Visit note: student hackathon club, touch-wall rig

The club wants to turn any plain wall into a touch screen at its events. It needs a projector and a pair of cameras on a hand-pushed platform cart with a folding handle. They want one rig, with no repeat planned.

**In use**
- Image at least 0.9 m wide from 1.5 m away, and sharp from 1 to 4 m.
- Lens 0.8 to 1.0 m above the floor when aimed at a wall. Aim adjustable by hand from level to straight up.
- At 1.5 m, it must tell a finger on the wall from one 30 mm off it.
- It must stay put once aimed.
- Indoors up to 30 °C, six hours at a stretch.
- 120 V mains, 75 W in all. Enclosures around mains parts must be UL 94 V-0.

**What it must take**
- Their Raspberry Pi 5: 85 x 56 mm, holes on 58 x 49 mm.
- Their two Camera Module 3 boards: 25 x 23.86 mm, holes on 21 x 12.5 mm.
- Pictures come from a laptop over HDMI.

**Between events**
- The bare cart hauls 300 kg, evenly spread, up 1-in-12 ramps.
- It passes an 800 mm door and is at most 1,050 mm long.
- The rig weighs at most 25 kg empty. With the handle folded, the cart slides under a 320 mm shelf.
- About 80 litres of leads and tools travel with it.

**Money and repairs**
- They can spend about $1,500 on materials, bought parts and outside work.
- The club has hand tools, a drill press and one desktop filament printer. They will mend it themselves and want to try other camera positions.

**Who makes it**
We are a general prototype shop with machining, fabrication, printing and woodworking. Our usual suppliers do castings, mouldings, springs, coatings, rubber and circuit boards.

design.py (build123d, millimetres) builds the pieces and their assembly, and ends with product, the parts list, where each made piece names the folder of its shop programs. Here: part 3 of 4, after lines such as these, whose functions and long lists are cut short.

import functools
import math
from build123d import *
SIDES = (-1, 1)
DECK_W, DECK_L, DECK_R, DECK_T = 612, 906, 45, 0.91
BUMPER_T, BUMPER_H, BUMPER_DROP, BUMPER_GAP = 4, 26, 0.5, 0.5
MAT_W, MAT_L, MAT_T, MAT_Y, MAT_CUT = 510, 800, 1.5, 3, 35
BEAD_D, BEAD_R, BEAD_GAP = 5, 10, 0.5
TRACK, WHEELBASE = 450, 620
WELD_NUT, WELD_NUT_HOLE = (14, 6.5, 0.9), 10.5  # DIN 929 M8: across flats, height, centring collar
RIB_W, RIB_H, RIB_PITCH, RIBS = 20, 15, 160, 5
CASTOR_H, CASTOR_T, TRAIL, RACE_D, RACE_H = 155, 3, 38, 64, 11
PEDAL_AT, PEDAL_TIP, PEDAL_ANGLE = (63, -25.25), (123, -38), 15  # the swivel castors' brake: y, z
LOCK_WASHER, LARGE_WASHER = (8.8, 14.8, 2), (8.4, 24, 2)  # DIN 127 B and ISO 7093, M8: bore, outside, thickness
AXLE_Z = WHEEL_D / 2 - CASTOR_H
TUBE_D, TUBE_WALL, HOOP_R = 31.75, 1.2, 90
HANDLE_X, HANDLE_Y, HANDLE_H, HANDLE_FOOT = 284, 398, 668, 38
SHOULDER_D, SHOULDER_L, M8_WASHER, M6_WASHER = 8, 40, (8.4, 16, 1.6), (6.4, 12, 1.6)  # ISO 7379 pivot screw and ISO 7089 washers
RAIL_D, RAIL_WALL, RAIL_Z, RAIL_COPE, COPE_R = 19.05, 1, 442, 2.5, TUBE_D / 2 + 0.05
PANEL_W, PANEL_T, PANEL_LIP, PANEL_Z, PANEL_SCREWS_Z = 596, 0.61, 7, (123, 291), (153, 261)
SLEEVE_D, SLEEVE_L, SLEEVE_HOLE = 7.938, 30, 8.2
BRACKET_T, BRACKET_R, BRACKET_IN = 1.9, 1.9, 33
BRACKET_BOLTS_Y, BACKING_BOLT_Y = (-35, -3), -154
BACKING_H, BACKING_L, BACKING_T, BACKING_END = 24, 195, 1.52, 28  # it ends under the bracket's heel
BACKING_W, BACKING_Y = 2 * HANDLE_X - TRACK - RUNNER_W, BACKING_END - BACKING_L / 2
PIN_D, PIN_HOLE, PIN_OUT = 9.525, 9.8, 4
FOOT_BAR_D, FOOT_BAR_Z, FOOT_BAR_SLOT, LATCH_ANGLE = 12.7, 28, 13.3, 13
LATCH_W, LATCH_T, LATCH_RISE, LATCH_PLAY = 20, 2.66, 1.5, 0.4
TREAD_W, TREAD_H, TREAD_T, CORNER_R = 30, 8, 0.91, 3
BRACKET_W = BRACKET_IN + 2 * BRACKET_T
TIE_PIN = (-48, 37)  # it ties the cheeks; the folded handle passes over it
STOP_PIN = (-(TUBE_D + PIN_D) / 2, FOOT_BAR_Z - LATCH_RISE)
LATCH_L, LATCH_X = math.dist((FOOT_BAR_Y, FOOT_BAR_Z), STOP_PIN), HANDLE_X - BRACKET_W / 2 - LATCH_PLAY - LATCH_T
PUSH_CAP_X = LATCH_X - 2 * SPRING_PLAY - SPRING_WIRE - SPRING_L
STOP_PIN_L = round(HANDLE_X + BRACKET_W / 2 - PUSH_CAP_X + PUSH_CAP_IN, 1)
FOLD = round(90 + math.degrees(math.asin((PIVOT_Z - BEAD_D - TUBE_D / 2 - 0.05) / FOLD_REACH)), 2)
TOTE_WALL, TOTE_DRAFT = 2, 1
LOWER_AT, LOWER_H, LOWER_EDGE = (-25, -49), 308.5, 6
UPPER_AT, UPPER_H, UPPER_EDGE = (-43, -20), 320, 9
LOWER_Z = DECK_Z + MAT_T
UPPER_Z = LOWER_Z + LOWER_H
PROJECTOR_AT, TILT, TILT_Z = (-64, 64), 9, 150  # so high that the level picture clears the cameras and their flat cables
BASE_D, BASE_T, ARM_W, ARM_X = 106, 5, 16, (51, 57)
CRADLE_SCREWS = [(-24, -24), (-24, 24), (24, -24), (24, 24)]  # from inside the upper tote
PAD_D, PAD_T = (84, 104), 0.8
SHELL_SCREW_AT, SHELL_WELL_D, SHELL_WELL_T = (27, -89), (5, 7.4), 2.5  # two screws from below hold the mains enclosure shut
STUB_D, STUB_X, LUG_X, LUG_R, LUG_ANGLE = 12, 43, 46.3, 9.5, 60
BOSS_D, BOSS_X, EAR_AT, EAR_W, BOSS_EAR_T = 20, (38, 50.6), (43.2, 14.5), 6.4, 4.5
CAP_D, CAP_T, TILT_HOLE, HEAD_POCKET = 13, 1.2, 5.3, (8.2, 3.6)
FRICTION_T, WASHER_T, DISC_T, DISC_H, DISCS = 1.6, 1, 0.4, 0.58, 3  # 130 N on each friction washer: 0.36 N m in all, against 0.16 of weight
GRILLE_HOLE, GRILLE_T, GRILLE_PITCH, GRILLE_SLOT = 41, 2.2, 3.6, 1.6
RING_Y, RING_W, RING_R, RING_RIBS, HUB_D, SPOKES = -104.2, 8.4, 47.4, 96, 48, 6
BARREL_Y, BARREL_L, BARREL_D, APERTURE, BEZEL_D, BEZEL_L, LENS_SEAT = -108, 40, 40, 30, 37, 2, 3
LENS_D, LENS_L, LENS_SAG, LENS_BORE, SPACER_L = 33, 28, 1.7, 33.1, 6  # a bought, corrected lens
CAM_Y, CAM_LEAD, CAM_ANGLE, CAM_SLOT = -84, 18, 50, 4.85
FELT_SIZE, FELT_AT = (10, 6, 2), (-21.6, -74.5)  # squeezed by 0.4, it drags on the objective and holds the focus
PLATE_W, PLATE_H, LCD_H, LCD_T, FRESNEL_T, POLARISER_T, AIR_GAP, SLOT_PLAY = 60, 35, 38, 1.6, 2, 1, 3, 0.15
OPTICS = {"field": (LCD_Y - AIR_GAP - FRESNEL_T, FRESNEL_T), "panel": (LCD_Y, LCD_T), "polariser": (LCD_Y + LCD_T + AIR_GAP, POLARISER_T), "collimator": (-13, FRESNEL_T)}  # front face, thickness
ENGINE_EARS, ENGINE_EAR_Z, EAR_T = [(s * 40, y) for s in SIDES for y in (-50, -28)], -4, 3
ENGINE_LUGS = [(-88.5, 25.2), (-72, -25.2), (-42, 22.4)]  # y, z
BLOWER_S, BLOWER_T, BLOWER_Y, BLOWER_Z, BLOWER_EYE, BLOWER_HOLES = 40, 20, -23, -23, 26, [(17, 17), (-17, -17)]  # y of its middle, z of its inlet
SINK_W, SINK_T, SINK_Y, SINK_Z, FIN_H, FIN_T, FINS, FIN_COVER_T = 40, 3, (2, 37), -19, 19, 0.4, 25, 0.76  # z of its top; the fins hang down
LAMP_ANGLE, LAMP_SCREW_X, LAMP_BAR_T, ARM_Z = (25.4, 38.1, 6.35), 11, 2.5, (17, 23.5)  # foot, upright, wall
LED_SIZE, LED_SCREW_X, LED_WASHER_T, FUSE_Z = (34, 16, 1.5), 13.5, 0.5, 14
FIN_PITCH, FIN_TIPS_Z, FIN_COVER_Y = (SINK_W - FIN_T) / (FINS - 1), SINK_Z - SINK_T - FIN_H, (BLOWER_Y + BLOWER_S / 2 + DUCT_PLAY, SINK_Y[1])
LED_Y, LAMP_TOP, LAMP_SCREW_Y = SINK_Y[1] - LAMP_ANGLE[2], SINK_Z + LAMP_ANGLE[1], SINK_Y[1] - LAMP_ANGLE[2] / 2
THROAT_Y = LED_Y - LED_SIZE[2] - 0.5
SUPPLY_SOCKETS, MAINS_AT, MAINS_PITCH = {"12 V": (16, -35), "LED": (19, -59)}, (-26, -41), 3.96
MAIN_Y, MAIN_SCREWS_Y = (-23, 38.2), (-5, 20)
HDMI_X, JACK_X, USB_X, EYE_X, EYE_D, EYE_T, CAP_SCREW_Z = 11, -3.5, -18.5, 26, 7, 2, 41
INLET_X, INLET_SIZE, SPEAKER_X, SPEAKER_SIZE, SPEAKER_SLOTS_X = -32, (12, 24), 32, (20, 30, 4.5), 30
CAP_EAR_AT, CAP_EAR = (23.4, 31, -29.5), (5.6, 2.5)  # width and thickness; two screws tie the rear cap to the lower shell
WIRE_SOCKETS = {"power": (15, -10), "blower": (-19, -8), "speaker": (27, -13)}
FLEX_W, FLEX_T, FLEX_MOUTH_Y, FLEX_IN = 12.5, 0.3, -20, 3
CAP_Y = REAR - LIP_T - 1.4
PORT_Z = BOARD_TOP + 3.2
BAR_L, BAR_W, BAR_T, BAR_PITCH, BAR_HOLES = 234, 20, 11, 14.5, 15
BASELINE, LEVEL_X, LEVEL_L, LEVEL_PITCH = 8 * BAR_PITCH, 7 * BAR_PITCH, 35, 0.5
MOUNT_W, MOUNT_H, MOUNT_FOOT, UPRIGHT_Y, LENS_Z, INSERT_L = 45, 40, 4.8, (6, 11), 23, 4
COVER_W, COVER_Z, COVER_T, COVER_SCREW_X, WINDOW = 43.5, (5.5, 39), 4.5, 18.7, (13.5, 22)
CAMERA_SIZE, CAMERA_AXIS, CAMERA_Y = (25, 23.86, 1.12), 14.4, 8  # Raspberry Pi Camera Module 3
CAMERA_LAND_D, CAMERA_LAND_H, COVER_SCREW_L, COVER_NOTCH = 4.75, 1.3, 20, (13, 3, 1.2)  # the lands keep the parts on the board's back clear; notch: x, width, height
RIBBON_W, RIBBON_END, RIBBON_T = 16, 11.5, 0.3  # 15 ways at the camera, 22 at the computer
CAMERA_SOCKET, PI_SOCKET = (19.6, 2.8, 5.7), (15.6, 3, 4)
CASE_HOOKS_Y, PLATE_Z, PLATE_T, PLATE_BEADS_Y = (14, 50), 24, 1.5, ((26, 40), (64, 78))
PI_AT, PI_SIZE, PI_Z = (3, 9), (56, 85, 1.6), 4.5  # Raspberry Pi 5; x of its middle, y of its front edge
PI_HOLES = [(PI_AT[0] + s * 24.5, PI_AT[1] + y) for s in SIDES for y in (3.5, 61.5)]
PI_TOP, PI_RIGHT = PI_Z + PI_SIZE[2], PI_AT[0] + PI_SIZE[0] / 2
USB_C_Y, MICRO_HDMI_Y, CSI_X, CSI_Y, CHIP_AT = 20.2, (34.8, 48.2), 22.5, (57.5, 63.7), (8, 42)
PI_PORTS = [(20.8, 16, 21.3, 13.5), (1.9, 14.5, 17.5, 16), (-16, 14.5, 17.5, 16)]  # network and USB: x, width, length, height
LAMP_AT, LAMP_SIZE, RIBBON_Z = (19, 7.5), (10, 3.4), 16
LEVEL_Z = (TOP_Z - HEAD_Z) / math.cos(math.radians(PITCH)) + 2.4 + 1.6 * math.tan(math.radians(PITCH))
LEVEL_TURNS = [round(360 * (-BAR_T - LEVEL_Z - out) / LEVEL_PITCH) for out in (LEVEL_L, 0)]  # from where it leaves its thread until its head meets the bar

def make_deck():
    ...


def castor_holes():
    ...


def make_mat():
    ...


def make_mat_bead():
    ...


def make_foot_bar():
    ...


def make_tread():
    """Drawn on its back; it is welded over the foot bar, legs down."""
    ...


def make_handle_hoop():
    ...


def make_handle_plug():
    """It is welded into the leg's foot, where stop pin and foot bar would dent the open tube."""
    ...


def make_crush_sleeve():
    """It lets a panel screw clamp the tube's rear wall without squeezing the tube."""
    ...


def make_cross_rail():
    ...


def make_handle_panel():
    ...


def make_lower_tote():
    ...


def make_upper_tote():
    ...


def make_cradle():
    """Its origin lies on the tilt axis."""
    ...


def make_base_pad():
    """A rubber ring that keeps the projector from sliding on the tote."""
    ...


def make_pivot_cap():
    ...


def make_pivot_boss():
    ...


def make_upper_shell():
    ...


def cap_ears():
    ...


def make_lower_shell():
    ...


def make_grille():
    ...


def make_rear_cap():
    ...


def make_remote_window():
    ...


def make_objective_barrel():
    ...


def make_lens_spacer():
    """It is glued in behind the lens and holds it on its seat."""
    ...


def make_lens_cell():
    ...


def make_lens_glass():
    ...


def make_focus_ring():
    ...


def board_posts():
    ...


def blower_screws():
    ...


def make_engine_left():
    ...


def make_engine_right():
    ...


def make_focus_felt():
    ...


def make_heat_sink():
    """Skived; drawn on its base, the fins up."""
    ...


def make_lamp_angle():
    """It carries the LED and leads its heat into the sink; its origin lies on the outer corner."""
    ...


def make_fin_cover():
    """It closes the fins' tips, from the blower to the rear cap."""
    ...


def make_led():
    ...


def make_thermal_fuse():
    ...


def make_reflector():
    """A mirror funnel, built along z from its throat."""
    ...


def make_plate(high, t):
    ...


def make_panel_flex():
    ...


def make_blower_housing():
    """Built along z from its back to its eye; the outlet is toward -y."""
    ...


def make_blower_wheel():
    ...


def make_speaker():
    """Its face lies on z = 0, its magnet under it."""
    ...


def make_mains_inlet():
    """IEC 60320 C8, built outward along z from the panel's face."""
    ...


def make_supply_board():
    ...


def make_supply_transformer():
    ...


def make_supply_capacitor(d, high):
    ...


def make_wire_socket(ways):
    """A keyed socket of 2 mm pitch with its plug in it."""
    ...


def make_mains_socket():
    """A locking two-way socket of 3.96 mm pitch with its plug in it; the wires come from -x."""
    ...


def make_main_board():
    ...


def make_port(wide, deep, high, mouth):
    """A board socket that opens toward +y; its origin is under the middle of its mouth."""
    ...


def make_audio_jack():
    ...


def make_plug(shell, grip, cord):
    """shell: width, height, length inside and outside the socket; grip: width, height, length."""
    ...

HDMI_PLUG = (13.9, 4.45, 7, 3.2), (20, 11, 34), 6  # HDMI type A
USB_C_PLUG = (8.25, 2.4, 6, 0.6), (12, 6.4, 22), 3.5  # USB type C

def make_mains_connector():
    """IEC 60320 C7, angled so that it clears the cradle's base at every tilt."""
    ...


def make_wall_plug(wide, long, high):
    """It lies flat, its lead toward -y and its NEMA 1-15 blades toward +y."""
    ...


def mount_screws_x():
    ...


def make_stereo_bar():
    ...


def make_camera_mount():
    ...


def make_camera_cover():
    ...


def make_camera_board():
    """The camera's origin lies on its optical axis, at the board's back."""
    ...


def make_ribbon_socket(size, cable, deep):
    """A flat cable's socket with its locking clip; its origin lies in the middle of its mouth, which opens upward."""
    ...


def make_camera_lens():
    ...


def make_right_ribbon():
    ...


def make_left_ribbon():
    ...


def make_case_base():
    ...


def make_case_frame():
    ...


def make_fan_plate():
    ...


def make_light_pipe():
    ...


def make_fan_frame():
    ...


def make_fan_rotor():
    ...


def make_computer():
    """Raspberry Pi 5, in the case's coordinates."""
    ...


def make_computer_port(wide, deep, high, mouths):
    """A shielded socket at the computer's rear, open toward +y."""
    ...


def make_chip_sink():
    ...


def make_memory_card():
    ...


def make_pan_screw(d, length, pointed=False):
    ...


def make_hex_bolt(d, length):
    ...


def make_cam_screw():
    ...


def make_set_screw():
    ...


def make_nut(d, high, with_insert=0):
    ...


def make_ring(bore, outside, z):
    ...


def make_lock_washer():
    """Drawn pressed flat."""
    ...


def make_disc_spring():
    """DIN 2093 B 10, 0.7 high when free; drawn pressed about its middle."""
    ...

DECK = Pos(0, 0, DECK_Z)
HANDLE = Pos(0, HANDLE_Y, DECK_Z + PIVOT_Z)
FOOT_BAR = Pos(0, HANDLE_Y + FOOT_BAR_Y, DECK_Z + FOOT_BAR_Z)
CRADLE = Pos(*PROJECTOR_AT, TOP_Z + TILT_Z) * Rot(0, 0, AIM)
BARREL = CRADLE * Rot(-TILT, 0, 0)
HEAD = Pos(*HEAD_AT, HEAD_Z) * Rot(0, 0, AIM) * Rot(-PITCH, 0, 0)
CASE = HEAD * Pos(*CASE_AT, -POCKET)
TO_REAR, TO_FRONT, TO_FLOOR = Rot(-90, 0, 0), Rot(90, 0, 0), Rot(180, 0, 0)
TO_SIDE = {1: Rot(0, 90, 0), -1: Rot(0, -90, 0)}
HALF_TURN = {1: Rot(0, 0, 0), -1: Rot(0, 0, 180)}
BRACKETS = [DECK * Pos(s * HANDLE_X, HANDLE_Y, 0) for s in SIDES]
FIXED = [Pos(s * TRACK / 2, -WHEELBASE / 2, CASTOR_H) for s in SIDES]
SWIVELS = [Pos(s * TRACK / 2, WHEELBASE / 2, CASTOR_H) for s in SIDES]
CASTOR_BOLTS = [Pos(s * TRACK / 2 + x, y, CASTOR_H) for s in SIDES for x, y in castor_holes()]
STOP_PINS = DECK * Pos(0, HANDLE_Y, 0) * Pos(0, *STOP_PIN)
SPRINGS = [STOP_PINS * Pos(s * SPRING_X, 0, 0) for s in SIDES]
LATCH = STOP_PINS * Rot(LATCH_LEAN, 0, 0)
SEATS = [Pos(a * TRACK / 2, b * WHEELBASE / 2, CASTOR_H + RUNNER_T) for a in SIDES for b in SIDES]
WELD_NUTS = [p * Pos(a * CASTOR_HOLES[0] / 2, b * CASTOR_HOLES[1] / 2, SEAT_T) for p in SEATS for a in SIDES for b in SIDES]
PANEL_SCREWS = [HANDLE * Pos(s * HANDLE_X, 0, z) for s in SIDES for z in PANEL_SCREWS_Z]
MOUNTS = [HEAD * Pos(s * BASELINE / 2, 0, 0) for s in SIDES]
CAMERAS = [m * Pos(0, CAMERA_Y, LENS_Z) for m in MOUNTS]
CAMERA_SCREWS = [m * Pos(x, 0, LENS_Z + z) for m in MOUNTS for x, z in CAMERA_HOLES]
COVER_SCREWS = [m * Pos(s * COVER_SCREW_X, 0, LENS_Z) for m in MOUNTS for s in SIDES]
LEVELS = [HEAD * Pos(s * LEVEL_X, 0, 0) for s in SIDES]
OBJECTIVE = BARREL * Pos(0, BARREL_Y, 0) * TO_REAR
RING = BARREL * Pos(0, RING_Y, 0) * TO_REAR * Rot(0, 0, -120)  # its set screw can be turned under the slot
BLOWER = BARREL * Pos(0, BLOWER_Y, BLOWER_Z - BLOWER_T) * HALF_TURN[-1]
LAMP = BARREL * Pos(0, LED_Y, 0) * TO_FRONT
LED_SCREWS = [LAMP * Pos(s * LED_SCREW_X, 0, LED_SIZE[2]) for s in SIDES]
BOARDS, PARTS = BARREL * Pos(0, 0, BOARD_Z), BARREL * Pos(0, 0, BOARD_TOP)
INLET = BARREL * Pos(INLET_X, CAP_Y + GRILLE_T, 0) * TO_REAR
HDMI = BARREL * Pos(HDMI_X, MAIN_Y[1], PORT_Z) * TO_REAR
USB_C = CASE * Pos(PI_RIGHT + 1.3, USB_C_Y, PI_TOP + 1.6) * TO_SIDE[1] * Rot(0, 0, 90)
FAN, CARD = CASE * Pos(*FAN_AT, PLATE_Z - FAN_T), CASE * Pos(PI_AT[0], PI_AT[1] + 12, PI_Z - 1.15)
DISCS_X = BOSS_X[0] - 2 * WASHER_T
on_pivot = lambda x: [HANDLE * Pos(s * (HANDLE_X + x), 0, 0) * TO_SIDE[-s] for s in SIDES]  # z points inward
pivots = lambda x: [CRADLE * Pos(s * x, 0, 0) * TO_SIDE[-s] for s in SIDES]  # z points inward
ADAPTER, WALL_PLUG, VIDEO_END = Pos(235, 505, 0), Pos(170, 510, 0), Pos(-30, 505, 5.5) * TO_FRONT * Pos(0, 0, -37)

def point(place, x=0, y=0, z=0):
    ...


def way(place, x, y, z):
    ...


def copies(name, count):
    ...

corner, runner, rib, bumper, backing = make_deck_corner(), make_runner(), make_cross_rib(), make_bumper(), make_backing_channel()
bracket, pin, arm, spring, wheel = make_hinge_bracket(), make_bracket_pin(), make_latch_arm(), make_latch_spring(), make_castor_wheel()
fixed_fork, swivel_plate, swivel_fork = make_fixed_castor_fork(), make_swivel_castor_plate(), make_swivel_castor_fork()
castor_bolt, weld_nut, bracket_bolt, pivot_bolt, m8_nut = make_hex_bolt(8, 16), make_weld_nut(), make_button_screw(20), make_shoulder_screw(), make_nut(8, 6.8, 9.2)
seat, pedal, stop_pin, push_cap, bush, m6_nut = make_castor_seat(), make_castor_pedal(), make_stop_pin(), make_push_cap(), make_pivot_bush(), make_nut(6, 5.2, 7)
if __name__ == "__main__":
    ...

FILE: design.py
    m8_washer, m6_washer = (make_ring(bore, outside, (0, t)) for bore, outside, t in (M8_WASHER, M6_WASHER))
    panel_screw, m5_nut, tilt_bolt, m2_nut = make_pan_screw(5, 40), make_nut(5, 4.7, 6.2), make_hex_bolt(5, 25), make_nut(2, 1.6)
    lock_washer, large_washer, handle_plug, sleeve = make_lock_washer(), make_ring(*LARGE_WASHER[:2], (0, LARGE_WASHER[2])), make_handle_plug(), make_crush_sleeve()
    tapping_screw, boss_screw, mount_screw = make_pan_screw(2.2, 9.5, True), make_pan_screw(2.2, 13, True), make_pan_screw(3, 12)
    small_screw, level_screw, camera_screw, cover_screw = make_pan_screw(2.5, 5), make_pan_screw(3, LEVEL_L), make_pan_screw(2, 6), make_pan_screw(2, COVER_SCREW_L)
    washer, disc, insert, cam_screw = make_ring(5.3, 10, (0, WASHER_T)), make_disc_spring(), make_ring(3, 4, (-INSERT_L, 0)), make_cam_screw()
    pi_insert, led_washer, friction_washer = make_ring(2.5, 3.5, (-INSERT_L, 0)), make_ring(2.7, 6, (0, LED_WASHER_T)), make_ring(6.4, 12, (0, FRICTION_T))
    boss, cap, socket, three_way = make_pivot_boss(), make_pivot_cap(), make_wire_socket(2), make_wire_socket(3)
    fresnel, small_capacitor, hdmi_plug = make_plate(PLATE_H, FRESNEL_T), make_supply_capacitor(8, 11), make_plug(*HDMI_PLUG)
    blower_screw, lamp_screw, cradle_screw = make_pan_screw(2.2, 6.5, True), make_pan_screw(2.5, 8), make_pan_screw(3, 8)
    mount, cover, camera, camera_lens = make_camera_mount(), make_camera_cover(), make_camera_board(), make_camera_lens()
    usb_stack, micro_hdmi = make_computer_port(*PI_PORTS[1][1:], 2), make_port(6.5, 7.5, 3.2, (5.8, 5, 2.2))
    camera_socket, pi_socket = make_ribbon_socket(CAMERA_SOCKET, RIBBON_W, 4), make_ribbon_socket(PI_SOCKET, RIBBON_END, 3)
    optic = lambda name: BARREL * Pos(0, OPTICS[name][0], 0) * TO_REAR
    pi_port = lambda x: CASE * Pos(x, PI_AT[1] + PI_SIZE[1] + 2.5, PI_TOP)
    pi_side = lambda y: CASE * Pos(PI_RIGHT + 1.3, y, PI_TOP) * Rot(0, 0, -90)
    bolts_y = [(y, BRACKET_T + LARGE_WASHER[2]) for y in BRACKET_BOLTS_Y] + [(BACKING_BOLT_Y, 0)]
    under_backing = [p * Pos(0, y, -DECK_T - BACKING_T) * TO_FLOOR for p in BRACKETS for y, _ in bolts_y]

    assembly = Compound(children=[
        DECK * make_deck(),  # Deck-1
        *[DECK * Pos(a * (DECK_W / 2 - DECK_R), b * (DECK_L / 2 - DECK_R), 0) * Rot(0, 0, 90 * k) * corner for k, (a, b) in enumerate(((1, 1), (-1, 1), (-1, -1), (1, -1)))],  # Deck corner
        *[Pos(s * TRACK / 2, 0, CASTOR_H) * runner for s in SIDES],  # Runner
        *[DECK * Pos(0, (k - (RIBS - 1) / 2) * RIB_PITCH, -DECK_T - RIB_H) * Rot(0, 0, 90) * rib for k in range(RIBS)],  # Cross rib
        *[p * seat for p in SEATS],  # Castor seat
        *[p * weld_nut for p in WELD_NUTS],  # Weld nut
        DECK * Pos(0, MAT_Y, BEAD_D / 2) * make_mat_bead(),  # Mat bead-1
        DECK * Pos(0, MAT_Y, 0) * make_mat(),  # Mat-1
        *[DECK * Pos(0, 0, -BUMPER_DROP) * HALF_TURN[s] * bumper for s in SIDES],  # Bumper
        *[p * fixed_fork for p in FIXED],  # Fixed castor fork
        *[p * Pos(0, 0, AXLE_Z) * TO_SIDE[1] * wheel for p in FIXED],  # Fixed castor wheel
        *[p * swivel_plate for p in SWIVELS],  # Swivel castor plate
        *[p * swivel_fork for p in SWIVELS],  # Swivel castor fork
        *[p * Pos(0, TRAIL, AXLE_Z) * TO_SIDE[1] * wheel for p in SWIVELS],  # Swivel castor wheel
        *[p * pedal for p in SWIVELS],  # Swivel castor pedal
        *[p * Pos(0, 0, -CASTOR_T) * TO_FLOOR * lock_washer for p in CASTOR_BOLTS],  # Castor washer
        *[p * Pos(0, 0, -CASTOR_T - LOCK_WASHER[2]) * TO_FLOOR * castor_bolt for p in CASTOR_BOLTS],  # Castor bolt
        *[p * bracket for p in BRACKETS],  # Hinge bracket
        *[p * Pos(-s * PIN_OUT / 2, *TIE_PIN) * pin for s, p in zip(SIDES, BRACKETS)],  # Bracket pin
        *[p * Pos(s * (BRACKET_W - STOP_PIN_L) / 2, *STOP_PIN) * stop_pin for s, p in zip(SIDES, BRACKETS)],  # Stop pin
        *[p * Pos(0, BACKING_Y, -DECK_T) * Rot(0, 180, 0) * backing for p in BRACKETS],  # Backing channel
        *[p * Pos(0, y, z) * bracket_bolt for p in BRACKETS for y, z in bolts_y],  # Bracket bolt
        *[p * Pos(0, y, BRACKET_T) * large_washer for p in BRACKETS for y in BRACKET_BOLTS_Y],  # Bracket washer
        *[p * large_washer for p in under_backing],  # Backing washer
        *[p * Pos(0, 0, LARGE_WASHER[2]) * m8_nut for p in under_backing],  # Bracket nut
        FOOT_BAR * make_foot_bar(),  # Foot bar-1
        FOOT_BAR * Pos(0, 0, FOOT_BAR_D / 2 + TREAD_T) * TO_FLOOR * make_tread(),  # Tread-1
        *[LATCH * Pos(x, 0, 0) * Location(Plane.YZ) * arm for x in (-LATCH_X - LATCH_T, LATCH_X)],  # Latch arm
        *[p * spring for p in SPRINGS],  # Latch spring
        *[STOP_PINS * Pos(s * PUSH_CAP_X, 0, 0) * TO_SIDE[-s] * push_cap for s in SIDES],  # Spring cap
        HANDLE * make_handle_hoop(),  # Handle hoop-1
        *[HANDLE * Pos(s * HANDLE_X, 0, -HANDLE_FOOT) * handle_plug for s in SIDES],  # Handle plug
        *[HANDLE * Pos(s * HANDLE_X, 0, 0) * bush for s in SIDES],  # Pivot bush
        HANDLE * Pos(0, 0, RAIL_Z) * make_cross_rail(),  # Cross rail-1
        HANDLE * Pos(0, TUBE_D / 2, sum(PANEL_Z) / 2) * TO_REAR * make_handle_panel(),  # Handle panel-1
        *[p * Pos(0, (SLEEVE_L - TUBE_D) / 2, 0) * Rot(0, 0, 90) * sleeve for p in PANEL_SCREWS],  # Crush sleeve
        *[p * Pos(0, -TUBE_D / 2, 0) * TO_FRONT * panel_screw for p in PANEL_SCREWS],  # Panel screw
        *[p * Pos(0, TUBE_D / 2 + PANEL_T, 0) * TO_REAR * m5_nut for p in PANEL_SCREWS],  # Panel nut
        *[p * TO_FLOOR * pivot_bolt for p in on_pivot(-SHOULDER_L / 2)],  # Handle bolt
        *[p * m8_washer for x in (SHOULDER_L / 2, -BRACKET_W / 2) for p in on_pivot(x)],  # Pivot washer
        *[p * m6_washer for p in on_pivot(-SHOULDER_L / 2)],  # Handle washer
        *[p * m6_nut for p in on_pivot(-SHOULDER_L / 2 - M6_WASHER[2])],  # Handle nut
        Pos(*LOWER_AT, LOWER_Z) * make_lower_tote(),  # Lower tote-1
        Pos(*UPPER_AT, UPPER_Z) * make_upper_tote(),  # Upper tote-1
        CRADLE * make_cradle(),  # Cradle-1
        CRADLE * Pos(0, 0, -TILT_Z) * make_base_pad(),  # Base pad-1
        *[CRADLE * Pos(x, y, PAD_T - TILT_Z) * TO_FLOOR * insert for x, y in CRADLE_SCREWS],  # Cradle insert
        *[CRADLE * Pos(x, y, -TILT_Z - TOTE_WALL) * TO_FLOOR * cradle_screw for x, y in CRADLE_SCREWS],  # Cradle screw
        *[p * TO_FLOOR * tilt_bolt for p in pivots(ARM_X[1] - CAP_T - HEAD_POCKET[1])],  # Tilt bolt
        *[p * TO_FLOOR * cap for p in pivots(ARM_X[1] - CAP_T)],  # Pivot cap
        *[p * friction_washer for p in pivots(STUB_X)],  # Friction washer
        *[p * washer for p in pivots(BOSS_X[0])],  # Slip washer
        *[p * washer for p in pivots(BOSS_X[0] - WASHER_T)],  # Thrust washer
        *[p * Rot(180 * k, 0, 0) * disc for k in range(DISCS) for p in pivots(DISCS_X - (k + 0.5) * DISC_H)],  # Disc spring
        *[p * m5_nut for p in pivots(DISCS_X - DISCS * DISC_H)],  # Tilt nut
        *[BARREL * HALF_TURN[s] * boss for s in SIDES],  # Pivot boss
        *[BARREL * Pos(s * EAR_AT[0], t * EAR_AT[1], BOSS_EAR_T) * boss_screw for s in SIDES for t in SIDES],  # Boss screw
        BARREL * make_lower_shell(),  # Lower shell-1
        BARREL * make_upper_shell(),  # Upper shell-1
        *[BARREL * Pos(s * SHELL_SCREW_AT[0], SHELL_SCREW_AT[1], -SHELL_WELL_T) * TO_FLOOR * tapping_screw for s in SIDES],  # Shell screw
        BARREL * make_grille(),  # Grille-1
        BARREL * make_rear_cap(),  # Rear cap-1
        BARREL * Pos(0, CAP_Y + GRILLE_T, CAP_SCREW_Z) * TO_REAR * tapping_screw,  # Cap screw-1
        *[BARREL * Pos(x, y, z + CAP_EAR[1]) * tapping_screw for x, y, z in cap_ears()],  # Cap ear screw
        BARREL * Pos(EYE_X, CAP_Y + 0.2, PORT_Z) * TO_REAR * make_remote_window(),  # Remote window-1
        BARREL * Pos(SPEAKER_X, CAP_Y, 0) * TO_REAR * make_speaker(),  # Speaker-1
        INLET * make_mains_inlet(),  # Mains inlet-1
        OBJECTIVE * make_objective_barrel(),  # Objective barrel-1
        OBJECTIVE * Pos(0, 0, LENS_SEAT) * make_lens_cell(),  # Lens cell-1
        OBJECTIVE * Pos(0, 0, LENS_SEAT) * make_lens_glass(),  # Lens glass-1
        OBJECTIVE * Pos(0, 0, LENS_SEAT + LENS_L) * make_lens_spacer(),  # Lens spacer-1
        *[BARREL * Pos(s * BARREL_D / 2, CAM_Y, 0) * TO_SIDE[s] * cam_screw for s in SIDES],  # Cam screw
        RING * make_focus_ring(),  # Focus ring-1
        RING * Pos(0, HUB_D / 2 + 0.1, RING_W / 2) * TO_REAR * insert,  # Ring insert-1
        RING * Pos(0, BARREL_D / 2 + 5, RING_W / 2) * TO_REAR * make_set_screw(),  # Ring screw-1
        BARREL * make_engine_left(),  # Engine left-1
        BARREL * Pos(*FELT_AT, 0) * TO_SIDE[1] * make_focus_felt(),  # Focus felt-1
        BARREL * make_engine_right(),  # Engine right-1
        *[BARREL * Pos(-2.5, y, z) * TO_SIDE[-1] * tapping_screw for y, z in ENGINE_LUGS],  # Engine screw
        *[BARREL * Pos(x, y, ENGINE_EAR_Z + EAR_T) * tapping_screw for x, y in ENGINE_EARS],  # Ear screw
        optic("field") * fresnel,  # Field lens-1
        optic("panel") * make_plate(LCD_H, LCD_T),  # LCD panel-1
        BARREL * make_panel_flex(),  # LCD flat cable-1
        optic("polariser") * make_plate(PLATE_H, POLARISER_T),  # Polariser-1
        optic("collimator") * fresnel,  # Fresnel lens-1
        BARREL * Pos(0, THROAT_Y, 0) * TO_FRONT * make_reflector(),  # Reflector-1
        BARREL * Pos(0, sum(SINK_Y) / 2, SINK_Z) * TO_FLOOR * make_heat_sink(),  # Heat sink-1
        BARREL * Pos(0, sum(FIN_COVER_Y) / 2, FIN_TIPS_Z) * TO_FLOOR * make_fin_cover(),  # Fin cover-1
        BARREL * Pos(0, SINK_Y[1], SINK_Z) * HALF_TURN[-1] * make_lamp_angle(),  # Lamp angle-1
        *[BARREL * Pos(s * LAMP_SCREW_X, LAMP_SCREW_Y, LAMP_TOP + LAMP_BAR_T) * lamp_screw for s in SIDES],  # Sink screw
        LAMP * make_led(),  # LED-1
        *[p * led_washer for p in LED_SCREWS],  # LED washer
        *[p * Pos(0, 0, LED_WASHER_T) * small_screw for p in LED_SCREWS],  # LED screw

        LAMP * Pos(0, FUSE_Z, 0) * make_thermal_fuse(),  # Thermal fuse-1
        BLOWER * make_blower_housing(),  # Blower housing-1
        BLOWER * make_blower_wheel(),  # Blower wheel-1
        *[BARREL * Pos(x, y, BLOWER_Z - 2) * TO_FLOOR * blower_screw for x, y in blower_screws()],  # Blower screw
        BOARDS * make_supply_board(),  # Supply board-1
        BOARDS * make_supply_transformer(),  # Supply transformer-1
        PARTS * Pos(-16, -59, 6.25) * TO_FRONT * make_supply_capacitor(12.5, 24),  # Supply reservoir-1
        *[PARTS * Pos(8, y, 0) * small_capacitor for y in (-56, -46)],  # Supply capacitor
        PARTS * Pos(*SUPPLY_SOCKETS["LED"], 0) * socket,  # Supply socket-1
        PARTS * Pos(*SUPPLY_SOCKETS["12 V"], 0) * three_way,  # Supply control socket-1
        PARTS * Pos(*MAINS_AT, 0) * make_mains_socket(),  # Supply mains socket-1
        BOARDS * make_main_board(),  # Main board-1
        PARTS * Pos(*WIRE_SOCKETS["speaker"], 0) * socket,  # Wire socket-1
        *[PARTS * Pos(*WIRE_SOCKETS[name], 0) * three_way for name in ("power", "blower")],  # Three-way socket
        PARTS * Pos(0, FLEX_MOUTH_Y, 0) * HALF_TURN[-1] * make_port(16, 5.6, 2, (FLEX_W + 0.1, FLEX_IN, FLEX_T - 0.02)),  # Panel socket-1
        PARTS * Pos(HDMI_X, MAIN_Y[1], 0) * make_port(15, 12, 6.4, (14, 8, 4.55)),  # HDMI socket-1
        PARTS * Pos(USB_X, MAIN_Y[1], 0) * make_port(13.2, 14, 7, (12.5, 9, 5.1)),  # USB socket-1
        PARTS * Pos(JACK_X, MAIN_Y[1], 0) * make_audio_jack(),  # Audio jack-1
        *[PARTS * Pos(x, y, 0) * tapping_screw for x, y in board_posts()],  # Board screw
        HDMI * hdmi_plug,  # Video plug-1
        VIDEO_END * hdmi_plug,  # Video source plug-1
        INLET * make_mains_connector(),  # Mains connector-1
        WALL_PLUG * make_wall_plug(23, 22, 14),  # Mains plug-1
        HEAD * make_stereo_bar(),  # Stereo bar-1
        *[p * Pos(0, 0, -BAR_T) * TO_FLOOR * insert for p in LEVELS],  # Level insert
        *[p * Pos(0, 0, LEVEL_Z) * TO_FLOOR * level_screw for p in LEVELS],  # Levelling screw
        *[p * mount for p in MOUNTS],  # Camera mount
        *[HEAD * Pos(x, 0, 0) * TO_FLOOR * insert for x in mount_screws_x()],  # Mount insert
        *[HEAD * Pos(x, 0, 2.4 - BAR_T) * TO_FLOOR * mount_screw for x in mount_screws_x()],  # Mount screw
        *[p * camera for p in CAMERAS],  # Camera board
        *[p * camera_lens for p in CAMERAS],  # Camera lens
        *[p * Pos(0, CAMERA_SOCKET[1] / 2, CAMERA_SIZE[1] - CAMERA_AXIS) * camera_socket for p in CAMERAS],  # Camera socket
        *[p * Pos(0, CAMERA_Y - CAMERA_SIZE[2], 0) * TO_FRONT * camera_screw for p in CAMERA_SCREWS],  # Camera screw
        *[p * Pos(0, UPRIGHT_Y[1], 0) * TO_REAR * m2_nut for p in CAMERA_SCREWS + COVER_SCREWS],  # Camera nut
        *[p * cover for p in MOUNTS],  # Camera cover
        *[p * Pos(0, UPRIGHT_Y[0] - COVER_T, 0) * TO_FRONT * cover_screw for p in COVER_SCREWS],  # Cover screw
        HEAD * make_left_ribbon(),  # Left flat cable-1
        HEAD * make_right_ribbon(),  # Right flat cable-1
        CASE * make_case_base(),  # Case base-1
        CASE * make_case_frame(),  # Case frame-1
        CASE * Pos(LAMP_AT[0], 0, LAMP_AT[1]) * make_light_pipe(),  # Light pipe-1
        CASE * Pos(0, 0, PLATE_Z) * make_fan_plate(),  # Fan plate-1
        FAN * make_fan_frame(),  # Fan frame-1
        FAN * make_fan_rotor(),  # Fan rotor-1
        CASE * make_computer(),  # Computer-1
        pi_port(PI_PORTS[0][0]) * make_computer_port(*PI_PORTS[0][1:], 1),  # Network socket-1
        *[pi_port(port[0]) * usb_stack for port in PI_PORTS[1:]],  # Computer USB socket
        pi_side(USB_C_Y) * make_port(9, 7.4, 3.2, (8.35, 6.2, 2.5)),  # Power socket-1
        *[pi_side(y) * micro_hdmi for y in MICRO_HDMI_Y],  # Display socket
        *[CASE * Pos(CSI_X, y, PI_TOP + PI_SOCKET[2]) * pi_socket for y in CSI_Y[::-1]],  # Computer camera socket
        CASE * Pos(*CHIP_AT, PI_TOP + 2.4) * make_chip_sink(),  # Chip sink-1
        CARD * make_memory_card(),  # Memory card-1
        *[CASE * Pos(x, y, PI_Z) * pi_insert for x, y in PI_HOLES],  # Case insert
        *[CASE * Pos(x, y, PI_TOP) * small_screw for x, y in PI_HOLES],  # Computer screw
        USB_C * make_plug(*USB_C_PLUG),  # Power plug-1
        ADAPTER * make_wall_plug(52, 52, 34),  # Power adapter-1
    ])

    made = lambda folder, material, finish, **more: {"folder": folder, "material": material, "finish": finish, **more}
    unit = lambda name, material, finish, grams, **more: {"bought": name, "material": material, "finish": finish, "grams": grams, **more}
    GREY, BLACK, WHITE, DARK = "#55565a paint", "#1b1b1d paint", "#e9e6e0 plastic", "#151517 plastic"
    FIXED_UNIT = "fixed castor, top plate 100 x 85, 125 x 37 polyurethane, 155 high, 200 kg"
    SWIVEL_UNIT = "swivel castor with total-lock brake, top plate 100 x 85, 125 x 37 polyurethane, 155 high, 200 kg"
    SUPPLY_UNIT = "open frame power supply 100-240 V to 12 V 1.5 A and LED current 0.5 A at 32 V with enable input, 34 W, fused"
    PI_UNIT, CAMERA_UNIT = "single-board computer Raspberry Pi 5, 5 V 5 A", "camera board Raspberry Pi Camera Module 3"
    BLOWER_UNIT, FAN_UNIT = "radial blower fan with brushless motor, 40 x 40 x 20, 12 V 1.5 W, with tacho lead", "axial fan with brushless motor, 30 x 30 x 7, 5 V 0.5 W"
    LCD_UNIT, VIDEO_UNIT, CORD_UNIT = "projector LCD light valve 2.4 inch, 1280 x 720, LVDS, 3.3 V, with flat cable", "HDMI lead with moulded plugs", "mains lead 120 V 2.5 A, NEMA 1-15 plug to angled C7 connector"
    ADAPTER_UNIT = "plug-in power supply 100-240 V to 5.1 V 5 A with USB-C lead"
    LENS_UNIT = "projection lens for 2.4 inch single-LCD projectors, corrected and coated, 70 mm f/2.5, cell 33 x 28, back focus 54"
    ORIGIN = Location()

    pieces = {
        "Deck": made("deck", "steel DC01", GREY),
        "Deck corner": made("deck_corner", "steel DC01", GREY),
        "Runner": made("runner", "steel DC01", GREY),
        "Castor seat": made("castor_seat", "steel DC01", GREY),
        "Cross rib": made("cross_rib", "steel DC01", GREY),
        "Mat bead": made("mat_bead", "mild steel S235", GREY),
        "Mat": made("mat", "rubber", "black rubber"),
        "Bumper": made("bumper", "rubber", "#55565a rubber"),
        "Backing channel": made("backing_channel", "steel DC01", GREY),
        "Hinge bracket": made("hinge_bracket", "mild steel S235", "zinc steel"),
        "Bracket pin": made("bracket_pin", "structural steel S355", "zinc steel"),
        "Stop pin": made("stop_pin", "structural steel S355", "zinc steel"),
        "Foot bar": made("foot_bar", "structural steel S355", "zinc steel"),
        "Tread": made("tread", "steel DC01", "zinc steel"),
        "Latch arm": made("latch_arm", "mild steel S235", "zinc steel"),
        "Latch spring": made("latch_spring", "stainless spring steel 301", "stainless steel"),
        "Handle hoop": made("handle_hoop", "mild steel S235", BLACK),
        "Handle plug": made("handle_plug", "mild steel S235", BLACK),
        "Pivot bush": made("pivot_bush", "mild steel S235", BLACK),
        "Crush sleeve": made("crush_sleeve", "mild steel S235", "zinc steel"),
        "Cross rail": made("cross_rail", "mild steel S235", BLACK),
        "Handle panel": made("handle_panel", "steel DC01", "#333336 paint"),
        "Cradle": made("cradle", "PA12", WHITE),
        "Base pad": made("base_pad", "rubber", "grey rubber"),
        "Pivot cap": made("pivot_cap", "PA12", WHITE),
        "Pivot boss": made("pivot_boss", "ABS V0", WHITE),
        "Lower shell": made("lower_shell", "ABS V0", WHITE),
        "Upper shell": made("upper_shell", "ABS V0", WHITE),
        "Grille": made("grille", "ABS V0", DARK),
        "Rear cap": made("rear_cap", "ABS V0", WHITE),
        "Remote window": made("remote_window", "PC V0", "#200808 plastic"),
        "Objective barrel": made("objective_barrel", "aluminium 6061-T6", "black anodised aluminium"),
        "Lens spacer": made("lens_spacer", "aluminium 6061-T6", "black anodised aluminium"),
        "Focus ring": made("focus_ring", "PA12", DARK),
        "Engine left": made("engine_left", "ABS V0", DARK),
        "Engine right": made("engine_right", "ABS V0", DARK),
        "Focus felt": made("focus_felt", "felt", "black felt"),
        "Heat sink": made("heat_sink", "aluminium 6063-T6", "aluminium"),
        "Lamp angle": made("lamp_angle", "aluminium 6063-T6", "aluminium"),
        "Fin cover": made("fin_cover", "aluminium 5052-H32", "aluminium"),
        "Main board": made("main_board", "FR4", "green circuit board"),
        "Stereo bar": made("stereo_bar", "PLA", "#7d8488 plastic"),
        "Camera mount": made("camera_mount", "PLA", "#7d8488 plastic"),
        "Camera cover": made("camera_cover", "PLA", "#109a68 plastic"),
        "Case base": made("case_base", "PA12", "#a81c38 plastic"),
        "Case frame": made("case_frame", "PA12", WHITE),
        "Fan plate": made("fan_plate", "PA12", "#d4d4d0 plastic"),
        "Light pipe": made("light_pipe", "resin", "#46e03a plastic"),
        "Lower tote": unit("recycling box 55 l, 582 x 452 x 310, nestable", "PP", "#dedbd2 plastic", 1530),
        "Upper tote": unit("storage tote 47 l, 558 x 336 x 320, nestable", "PP", "#dcd6c6 plastic", 1440),
        "Weld nut": unit("weld nut DIN 929 M8", "steel", "steel", 6, threads=[{"male": False, "d": 8, "pitch": 1.25, "from": [0, 0, -WELD_NUT[2]], "to": [0, 0, WELD_NUT[1] - WELD_NUT[2]]}]),
        "Handle bolt": unit("shoulder screw 8 x 40, M6, ISO 7379, 12.9", "alloy steel 12.9", "blackened steel", 23, threads=[{"male": True, "d": 6, "pitch": 1, "from": [0, 0, -2.6], "to": [0, 0, -11]}]),
        "Spring cap": unit("push-on axle cap 3/8 inch, domed, steel", "zinc steel", "zinc steel", 2.3),
        "Fixed castor fork": unit(FIXED_UNIT, "zinc steel", "zinc steel", 400),
        "Fixed castor wheel": unit(FIXED_UNIT, "rubber", "grey", 358),
        "Swivel castor plate": unit(SWIVEL_UNIT, "zinc steel", "zinc steel", 304),
        "Swivel castor fork": unit(SWIVEL_UNIT, "zinc steel", "zinc steel", 513),
        "Swivel castor pedal": unit(SWIVEL_UNIT, "zinc steel", "black lacquer", 70),
        "Swivel castor wheel": unit(SWIVEL_UNIT, "rubber", "grey", 358),
        "Castor washer": unit("spring lock washer M8, DIN 127 B, 8.1 x 14.8 x 2", "zinc steel", "zinc steel", 1.6),
        **{name: unit("large or penny washer ISO7093 M8, 24 x 2, zinc steel", "mild steel", "zinc steel", 6.2) for name in ("Bracket washer", "Backing washer")},
        "Slip washer": unit("ptfe washer M5, 5.3 x 10 x 1", "PTFE", "white plastic", 0.12),
        "Disc spring": unit("disc spring DIN 2093 B, 10 x 5.2 x 0.4, 209 N", "spring steel 51CrV4", "blackened steel", 0.18, flexible=True),
        "Speaker": unit("loudspeaker 30 x 20 x 4.5, 8 ohm, 2 W", "zinc steel", "zinc steel", 5),
        "Mains inlet": unit("appliance inlet IEC 60320 C8, 250 V 2.5 A, snap-in", "PA6 V0", "black plastic", 4),
        "Lens cell": unit(LENS_UNIT, "PC", "black plastic", 5),
        "Lens glass": unit(LENS_UNIT, "glass", "clear", 34),
        "Field lens": unit("Fresnel lens 60 x 35 x 2, focal length 70", "acrylic", "clear", 5),
        "Fresnel lens": unit("Fresnel lens 60 x 35 x 2, focal length 50", "acrylic", "clear", 5),
        "LCD panel": unit(LCD_UNIT, "glass", "#30343c plastic", 9),
        "LCD flat cable": unit(LCD_UNIT, "polyimide", "#c98a1c plastic", 0.5, flexible=True),
        "Polariser": unit("reflective polariser on glass 60 x 35 x 1", "glass", "clear", 5),
        "Reflector": unit("mirror funnel for a 2.4 inch projector, 40 deep", "aluminium", "chrome", 7),
        "LED": unit("projector LED 32 V 1 A on a copper board", "copper", "copper", 7),
        "Thermal fuse": unit("thermal fuse 105 C 5 A", "ceramic", "white plastic", 1),
        "Blower housing": unit(BLOWER_UNIT, "PBT-GF30", "black plastic", 14),
        "Blower wheel": unit(BLOWER_UNIT, "PBT-GF30", "dark grey plastic", 9),
        "Supply board": unit(SUPPLY_UNIT, "circuit board", "green circuit board", 18),
        "Supply transformer": unit(SUPPLY_UNIT, "ferrite and copper wire", "#e2cf45 plastic", 26),
        "Supply reservoir": unit(SUPPLY_UNIT, "aluminium, sleeved", "#1f6b4a plastic", 5),
        "Supply capacitor": unit(SUPPLY_UNIT, "aluminium, sleeved", "black plastic", 1),
        "Supply socket": unit(SUPPLY_UNIT, "nylon", "white plastic", 0.4),
        "Supply control socket": unit(SUPPLY_UNIT, "nylon", "white plastic", 0.5),
        "Supply mains socket": unit(SUPPLY_UNIT, "nylon", "white plastic", 1),
        "Wire socket": unit("keyed board connector JST PH, 2 ways, 2 A, with its plug", "nylon", "white plastic", 0.3),
        "Three-way socket": unit("keyed board connector JST PH, 3 ways, 2 A, with its plug", "nylon", "white plastic", 0.4),
        "Panel socket": unit("flat cable socket with locking clip, 24 ways at 0.5", "nylon", "#e5dcc0 plastic", 0.3),
        "HDMI socket": unit("HDMI type A board socket", "brass", "nickel", 2),
        "USB socket": unit("USB type A board socket", "brass", "nickel", 2),
        "Audio jack": unit("audio board socket 3.5 mm", "nylon", "black plastic", 1),
        "Video plug": unit(VIDEO_UNIT, "PVC", "#6f8fb8 plastic", 12),
        "Video source plug": unit(VIDEO_UNIT, "PVC", "#6f8fb8 plastic", 12),
        "Mains connector": unit(CORD_UNIT, "PVC", "black plastic", 10),
        "Mains plug": unit(CORD_UNIT, "PVC", "black plastic", 16),
        "Power plug": unit(ADAPTER_UNIT, "PVC", "white plastic", 4),
        "Power adapter": unit(ADAPTER_UNIT, "PC V0", "white plastic", 110),
        "Camera board": unit(CAMERA_UNIT, "circuit board", "green circuit board", 2.5),
        "Camera lens": unit(CAMERA_UNIT, "PC", "black plastic", 1.5),
        # The next two come soldered to the cameras and the computer; they are listed apart for their clips
        "Camera socket": unit("flat cable socket with locking clip, 15 ways at 1.0", "nylon", "#e5dcc0 plastic", 0.4),
        "Computer camera socket": unit("flat cable socket with locking clip, 22 ways at 0.5", "nylon", "#e5dcc0 plastic", 0.25),
        "Left flat cable": unit("camera flat cable, 15 to 22 ways, 200 long", "polyimide", "#d98f1a plastic", 1.2, flexible=True),
        "Right flat cable": unit("camera flat cable, 15 to 22 ways, 150 long", "polyimide", "#d98f1a plastic", 1, flexible=True),
        "Fan frame": unit(FAN_UNIT, "PBT-GF30", "black plastic", 4),
        "Fan rotor": unit(FAN_UNIT, "PBT-GF30", "#4a4a48 plastic", 3),
        "Computer": unit(PI_UNIT, "circuit board", "green circuit board", 27),
        "Network socket": unit(PI_UNIT, "brass", "nickel", 6),
        "Computer USB socket": unit(PI_UNIT, "brass", "nickel", 5),
        "Power socket": unit(PI_UNIT, "brass", "nickel", 0.6),
        "Display socket": unit(PI_UNIT, "brass", "nickel", 0.5),
        "Chip sink": unit("self-adhesive heat sink 17 x 17 x 5", "aluminium", "aluminium", 2),
        "Memory card": unit("microSD card", "ABS", "#d8c9a8 plastic", 0.3),
        # Cam, ring, LED, sink, levelling, camera, cover, mount and computer screws have a locking patch on their threads
        **{name: {"bought": size} for size, names in {
            "ISO4017 M8x16": ["Castor bolt"], "ISO7380 M8x20": ["Bracket bolt"], "ISO7040 M8": ["Bracket nut"],
            "ISO7089 M8": ["Pivot washer"], "ISO7089 M6": ["Handle washer"], "ISO7040 M6": ["Handle nut"],
            "ISO7045 M5x40": ["Panel screw"], "ISO7040 M5": ["Panel nut", "Tilt nut"], "ISO4017 M5x25": ["Tilt bolt"],
            "NYLON M6": ["Friction washer"], "ISO7089 M5": ["Thrust washer"], "ISO4762 M2.5x3": ["Cam screw"], "ISO4026 M3x5": ["Ring screw"],
            "INSERT M3x4": ["Ring insert", "Level insert", "Mount insert", "Cradle insert"], "ISO7089 M2.5": ["LED washer"], "ISO7045 M3x35": ["Levelling screw"],
            "ISO7045 M2x6": ["Camera screw"], "ISO7045 M2x20": ["Cover screw"], "ISO4032 M2": ["Camera nut"], "ISO7045 M3x12": ["Mount screw"], "ISO7045 M3x8": ["Cradle screw"],
            "TAPPING 2.2x13": ["Boss screw"], "TAPPING 2.2x9.5": ["Engine screw", "Ear screw", "Cap screw", "Cap ear screw", "Shell screw", "Board screw"],
            "TAPPING 2.2x6.5": ["Blower screw"], "ISO7045 M2.5x8": ["Sink screw"],
            "INSERT M2.5x4": ["Case insert"], "ISO7045 M2.5x5": ["Computer screw", "LED screw"],
        }.items() for name in names},
    }

    def all_of(**counts):
        return [copy for name, count in counts.items() for copy in copies(name.replace("_", " "), count)]

    pi_parts = all_of(Computer=1, Network_socket=1, Computer_USB_socket=2, Power_socket=1, Display_socket=2, Computer_camera_socket=2)
    supply_parts = all_of(Supply_board=1, Supply_transformer=1, Supply_reservoir=1, Supply_capacitor=2, Supply_socket=1, Supply_control_socket=1, Supply_mains_socket=1)
    board_sockets = copies("Three-way socket", 2) + all_of(Wire_socket=1, Panel_socket=1, HDMI_socket=1, USB_socket=1, Audio_jack=1)
    head = pi_parts + all_of(Stereo_bar=1, Level_insert=2, Camera_mount=2, Mount_insert=4, Mount_screw=4, Camera_board=2, Camera_lens=2, Camera_socket=2, Camera_screw=8, Camera_nut=12, Camera_cover=2,
                             Cover_screw=4, Left_flat_cable=1, Right_flat_cable=1, Case_base=1, Case_frame=1, Light_pipe=1, Fan_plate=1, Fan_frame=1, Chip_sink=1,
                             Case_insert=4, Computer_screw=4)
    bodies = {
        "cart": ["Deck-1"],
        **{f"front wheel {k}": [f"Fixed castor wheel-{k}"] for k in (1, 2)},
        **{f"swivel {k}": [f"Swivel castor fork-{k}"] for k in (1, 2)},
        **{f"rear wheel {k}": [f"Swivel castor wheel-{k}"] for k in (1, 2)},
        **{f"pedal {k}": [f"Swivel castor pedal-{k}"] for k in (1, 2)},
        "foot bar": all_of(Foot_bar=1, Tread=1, Latch_arm=2),
        "handle": all_of(Handle_hoop=1, Handle_plug=2, Pivot_bush=2, Cross_rail=1, Handle_panel=1, Crush_sleeve=4, Panel_screw=4, Panel_nut=4),
        "stack": all_of(Lower_tote=1, Upper_tote=1, Cradle=1, Cradle_insert=4, Cradle_screw=4, Base_pad=1, Tilt_bolt=2, Pivot_cap=2, Friction_washer=2, Slip_washer=2, Thrust_washer=2, Disc_spring=2 * DISCS, Tilt_nut=2),
        "head": head,
        **{f"levelling screw {k}": [f"Levelling screw-{k}"] for k in (1, 2)},
        "memory card": ["Memory card-1"],
        "power plug": ["Power plug-1"],
        "case fan": ["Fan rotor-1"],
        "barrel": supply_parts + board_sockets + all_of(
            Pivot_boss=2, Boss_screw=4, Lower_shell=1, Upper_shell=1, Shell_screw=2, Grille=1, Rear_cap=1, Cap_screw=1, Cap_ear_screw=2, Remote_window=1, Speaker=1, Mains_inlet=1, Engine_left=1,
            Engine_right=1, Engine_screw=3, Ear_screw=4, Field_lens=1, Fresnel_lens=1, LCD_panel=1, LCD_flat_cable=1, Polariser=1, Reflector=1, Heat_sink=1, Lamp_angle=1, Sink_screw=2,
            Focus_felt=1, Fin_cover=1, LED=1, LED_washer=2, LED_screw=2, Thermal_fuse=1, Blower_housing=1, Blower_screw=2, Main_board=1, Board_screw=8),
        "objective": all_of(Objective_barrel=1, Lens_cell=1, Lens_glass=1, Lens_spacer=1, Cam_screw=2, Focus_ring=1, Ring_insert=1, Ring_screw=1),
        "blower wheel": ["Blower wheel-1"],
        "video plug": ["Video plug-1"],
        "mains connector": ["Mains connector-1"],
    }

    joint = lambda name, on, moves, place, axis, type="hinge", **more: {"name": name, "type": type, "on": on, "moves": moves, "at": point(place), "axis": way(place, *axis), **more}
    joints = [
        *[joint(f"front wheel {k}", "cart", f"front wheel {k}", p * Pos(0, 0, AXLE_Z), (1, 0, 0)) for k, p in enumerate(FIXED, 1)],
        *[joint(f"swivel {k}", "cart", f"swivel {k}", p, (0, 0, 1)) for k, p in enumerate(SWIVELS, 1)],
        *[joint(f"rear wheel {k}", f"swivel {k}", f"rear wheel {k}", p * Pos(0, TRAIL, AXLE_Z), (1, 0, 0)) for k, p in enumerate(SWIVELS, 1)],
        *[joint(f"brake {k}", f"swivel {k}", f"pedal {k}", p * Pos(0, *PEDAL_AT), (-1, 0, 0), range=[0, PEDAL_ANGLE], holds_by=[f"Swivel castor pedal-{k}", f"Swivel castor fork-{k}"])
          for k, p in enumerate(SWIVELS, 1)],
        # The head, the upper tote with the projector on it and the lower tote are lifted off one by one before the handle folds
        joint("unload", "cart", "stack", Pos(*LOWER_AT, LOWER_Z), (0, 0, 1), type="slide", range=[0, 800], loose=True),
        joint("latch", "cart", "foot bar", LATCH, (-1, 0, 0), range=[0, LATCH_ANGLE]),
        joint("fold", "cart", "handle", HANDLE, (1, 0, 0), range=[0, FOLD], after={"latch": LATCH_ANGLE}, holds_by=["Foot bar-1", "Handle hoop-1"]),
        # The mains lead and the straight video plug clear the base all round.
        joint("tilt", "stack", "barrel", CRADLE, (-1, 0, 0), range=[-TILT, 180 - TILT], holds_by=["Friction washer-1", "Pivot boss-1"]),
        joint("focus", "barrel", "objective", OBJECTIVE, (0, 0, 1), type="screw", pitch=CAM_LEAD, range=[-CAM_ANGLE, CAM_ANGLE], holds_by=["Focus felt-1", "Objective barrel-1"]),
        joint("take head", "stack", "head", HEAD, (0, -1, 0), type="slide", range=[0, 100], loose=True),
        *[joint(f"level {k}", "head", f"levelling screw {k}", p, (0, 0, 1), type="screw", pitch=LEVEL_PITCH, range=LEVEL_TURNS, comes_out=True, after={"take head": 100})
          for k, p in enumerate(LEVELS, 1)],
        joint("blower", "barrel", "blower wheel", BLOWER, (0, 0, 1)),
        joint("case fan", "head", "case fan", FAN, (0, 0, 1)),
        joint("take card", "head", "memory card", CARD, (0, -1, 0), type="slide", range=[0, 30], loose=True),
        joint("unplug power", "head", "power plug", USB_C, (0, 0, 1), type="slide", range=[0, 20], loose=True),
        joint("unplug video", "barrel", "video plug", HDMI, (0, 0, 1), type="slide", range=[0, 20], loose=True, comes_out=True),
        joint("unplug mains", "barrel", "mains connector", INLET, (0, 0, 1), type="slide", range=[0, 20], loose=True, comes_out=True),
    ]

    joins = [
        *[[copy, "Deck-1", "weld"] for copy in all_of(Deck_corner=4, Runner=2, Cross_rib=RIBS, Backing_channel=2, Mat_bead=1)],  # by TIG: corners in full, the rest in stitches
        *[[copy, f"Runner-{k}", "weld"] for k in (1, 2) for copy in (*copies("Cross rib", RIBS), f"Backing channel-{k}")],
        *[[copy, f"Runner-{k // 2 + 1}", "weld"] for k, copy in enumerate(copies("Castor seat", 4))],
        *[[copy, f"Castor seat-{k // 4 + 1}", "weld"] for k, copy in enumerate(copies("Weld nut", 16))],  # projection welds
        *[[f"{pin}-{k}", f"Hinge bracket-{k}", "weld"] for pin in ("Bracket pin", "Stop pin") for k in (1, 2)],
        *[[f"Spring cap-{k}", f"Stop pin-{k}", "press"] for k in (1, 2)],
        *[[copy, "Foot bar-1", "weld"] for copy in all_of(Tread=1, Latch_arm=2)],  # the tread by short stitches
        *[[copy, "Handle hoop-1", "weld"] for copy in all_of(Cross_rail=1, Handle_plug=2, Pivot_bush=2)],
        *[[copy, "Deck-1", "glue"] for copy in all_of(Mat=1, Bumper=2)],
        ["Upper tote-1", "Lower tote-1", "rests"], ["Base pad-1", "Upper tote-1", "rests"], ["Case base-1", "Stereo bar-1", "rests"],
        *[[copy, "Cradle-1", "glue"] for copy in all_of(Pivot_cap=2, Base_pad=1)], ["Focus felt-1", "Engine left-1", "glue"],
        ["Upper shell-1", "Lower shell-1", "snap"], ["Mains inlet-1", "Rear cap-1", "snap"], ["Speaker-1", "Rear cap-1", "glue"], ["Remote window-1", "Rear cap-1", "glue"],
        ["Lens spacer-1", "Objective barrel-1", "glue"], ["Ring insert-1", "Focus ring-1", "press"],
        *[[copy, "Heat sink-1", "glue"] for copy in all_of(Lamp_angle=1, Fin_cover=1)], ["Thermal fuse-1", "Lamp angle-1", "glue"],  # heat-conducting epoxy
        *[[copy, "Main board-1", "solder"] for copy in board_sockets], ["LCD flat cable-1", "Panel socket-1", "clamp"],
        # All brass inserts, the focus ring's too, are melted in with a hot tip and hold by their knurls
        *[[copy, "Cradle-1", "press"] for copy in copies("Cradle insert", 4)],
        *[[copy, "Stereo bar-1", "press"] for copy in copies("Level insert", 2)], *[[copy, "Case base-1", "press"] for copy in copies("Case insert", 4)],
        *[[copy, f"Camera mount-{k // 2 + 1}", "press"] for k, copy in enumerate(copies("Mount insert", 4))],
        ["Case frame-1", "Case base-1", "snap"], ["Fan plate-1", "Case frame-1", "snap"], ["Fan frame-1", "Fan plate-1", "snap"], ["Light pipe-1", "Case base-1", "glue"],
        ["Chip sink-1", "Computer-1", "glue"], *[[copy, "Computer-1", "solder"] for copy in pi_parts[1:]],
        *[[f"Camera {part}-{k}", f"Camera board-{k}", how] for k in (1, 2) for part, how in (("lens", "glue"), ("socket", "solder"))],
        *[[f"{side} flat cable-1", f"{socket}-{k}", "clamp"] for side, k in (("Left", 1), ("Right", 2)) for socket in ("Camera socket", "Computer camera socket")],
    ]

    def put(names, place, direction, travel):
        return {"put": [names] if isinstance(names, str) else names, "from": way(place, *direction), "travel": travel}

    def both_sides(names, place, outward, travel):
        """Left copy, then right copy, each from its own side (outward = 1) or from the middle (-1)."""
        return [put(name, place, (outward * s, 0, 0), travel) for s, name in zip(SIDES, names)]

    first = lambda *names: {"put": list(names)}
    group = lambda name, *steps: {"group": name, "steps": list(steps)}
    ABOVE, BELOW, AHEAD, BEHIND, LEFT, RIGHT = (0, 0, 1), (0, 0, -1), (0, -1, 0), (0, 1, 0), (-1, 0, 0), (1, 0, 0)
    order = [
        first("Deck-1"),
        put(copies("Deck corner", 4), ORIGIN, BELOW, 40),
        put("Mat bead-1", ORIGIN, ABOVE, 20),
        put(copies("Cross rib", RIBS), ORIGIN, BELOW, 40),
        *[group(f"seat {k}", first(f"Castor seat-{k}"), put(copies("Weld nut", 16)[4 * k - 4:4 * k], ORIGIN, ABOVE, 50)) for k in range(1, 5)],
        *[step for k in (1, 2) for step in (
            group(f"runner {k}", first(f"Runner-{k}"), *[put(f"@seat {n}", ORIGIN, ABOVE, 50) for n in (2 * k - 1, 2 * k)]), put(f"@runner {k}", ORIGIN, BELOW, 50))],
        put(copies("Backing channel", 2), ORIGIN, BELOW, 45),
        put("Mat-1", ORIGIN, ABOVE, 20),
        put("Bumper-1", ORIGIN, BELOW, 40), put("Bumper-2", ORIGIN, BELOW, 40),
        *[put([f"Fixed castor {part}-{k}" for part in ("fork", "wheel")], ORIGIN, BELOW, 30) for k in (1, 2)],
        *[put([f"Swivel castor {part}-{k}" for part in ("plate", "fork", "wheel", "pedal")], ORIGIN, BELOW, 30) for k in (1, 2)],
        *[{"put": [name for name, (x, _) in zip(copies(piece, 16), castor_holes() * 2) if s * x > 0], "path": [[0, 0, -drop], [s * 20, 0, 0], [0, 0, -140]]}
          for piece, drop in (("Castor washer", 2), ("Castor bolt", 16.5)) for s in SIDES],
        *[group(f"bracket {k}", first(f"Hinge bracket-{k}"), put([f"Bracket pin-{k}", f"Stop pin-{k}"], ORIGIN, RIGHT, 65)) for k in (1, 2)],
        group("latch", first("Foot bar-1"), put("Tread-1", ORIGIN, ABOVE, 20), *both_sides(copies("Latch arm", 2), ORIGIN, 1, 50),
              *both_sides(["@bracket 1", "@bracket 2"], ORIGIN, 1, 50), *both_sides(copies("Latch spring", 2), ORIGIN, -1, 25), *both_sides(copies("Spring cap", 2), ORIGIN, -1, 10)),
        put("@latch", ORIGIN, ABOVE, 30),
        {"put": copies("Bracket washer", 4), "path": [[0, 0, 1], [0, -80, 0], [0, 0, 90]]},
        put(copies("Bracket bolt", 6), ORIGIN, ABOVE, 100),
        put(copies("Backing washer", 6), ORIGIN, BELOW, 45), put(copies("Bracket nut", 6), ORIGIN, BELOW, 45),
        group("handle", first("Handle hoop-1"), put(copies("Handle plug", 2), ORIGIN, BELOW, 15), put("Cross rail-1", ORIGIN, BELOW, 520), *both_sides(copies("Pivot bush", 2), ORIGIN, 1, 40),
              put("Handle panel-1", ORIGIN, BEHIND, 30), put(copies("Crush sleeve", 4), ORIGIN, AHEAD, 35), put(copies("Panel screw", 4), ORIGIN, AHEAD, 45), put(copies("Panel nut", 4), ORIGIN, BEHIND, 20)),
        put("@handle", ORIGIN, ABOVE, 70),
        *both_sides(copies("Pivot washer", 2), ORIGIN, 1, 10), *both_sides(copies("Handle bolt", 2), ORIGIN, 1, 60),
        *[step for names in (copies("Pivot washer", 4)[2:], copies("Handle washer", 2), copies("Handle nut", 2)) for step in both_sides(names, ORIGIN, -1, 20)],
        put("Lower tote-1", ORIGIN, ABOVE, 760),
        group("objective", first("Objective barrel-1"),
              put(["Lens cell-1", "Lens glass-1"], BARREL, BEHIND, 45), put("Lens spacer-1", BARREL, BEHIND, 15),
              *both_sides(copies("Cam screw", 2), BARREL, 1, 10),
              group("ring", first("Focus ring-1"), put("Ring insert-1", RING, (0, 1, 0), 30)), put("@ring", BARREL, AHEAD, 20), put("Ring screw-1", RING, (0, 1, 0), 30)),
        group("lamp", first("Heat sink-1"), put("Fin cover-1", BARREL, BELOW, 10), put("Lamp angle-1", BARREL, ABOVE, 10), put(["LED-1", "Thermal fuse-1"], BARREL, AHEAD, 35),
              put(copies("LED washer", 2), BARREL, AHEAD, 35), put(copies("LED screw", 2), BARREL, AHEAD, 35)),
        group("left half", first("Engine left-1"), put("Focus felt-1", BARREL, RIGHT, 30)),
        group("main board", first("Main board-1"), put(board_sockets, BARREL, ABOVE, 15)),
        group("engine", first("Engine right-1"),
              put(all_of(Field_lens=1, Polariser=1, Fresnel_lens=1), BARREL, LEFT, 70), put("Reflector-1", BARREL, LEFT, 70), put(["LCD panel-1", "LCD flat cable-1"], BARREL, LEFT, 70),
              put("@objective", BARREL, LEFT, 60), put("@left half", BARREL, LEFT, 60), put(copies("Engine screw", 3), BARREL, LEFT, 50),
              put("@lamp", BARREL, BEHIND, 45), put(copies("Sink screw", 2), BARREL, ABOVE, 15),
              put(["Blower housing-1", "Blower wheel-1"], BARREL, BELOW, 25), put(copies("Blower screw", 2), BARREL, BELOW, 30),
              put("@main board", BARREL, BEHIND, 60), put(supply_parts, BARREL, ABOVE, 30), put(copies("Board screw", 8), BARREL, ABOVE, 25)),
        group("rear cap", first("Rear cap-1"), put("Mains inlet-1", BARREL, BEHIND, 25), put(["Speaker-1", "Remote window-1"], BARREL, AHEAD, 25)),
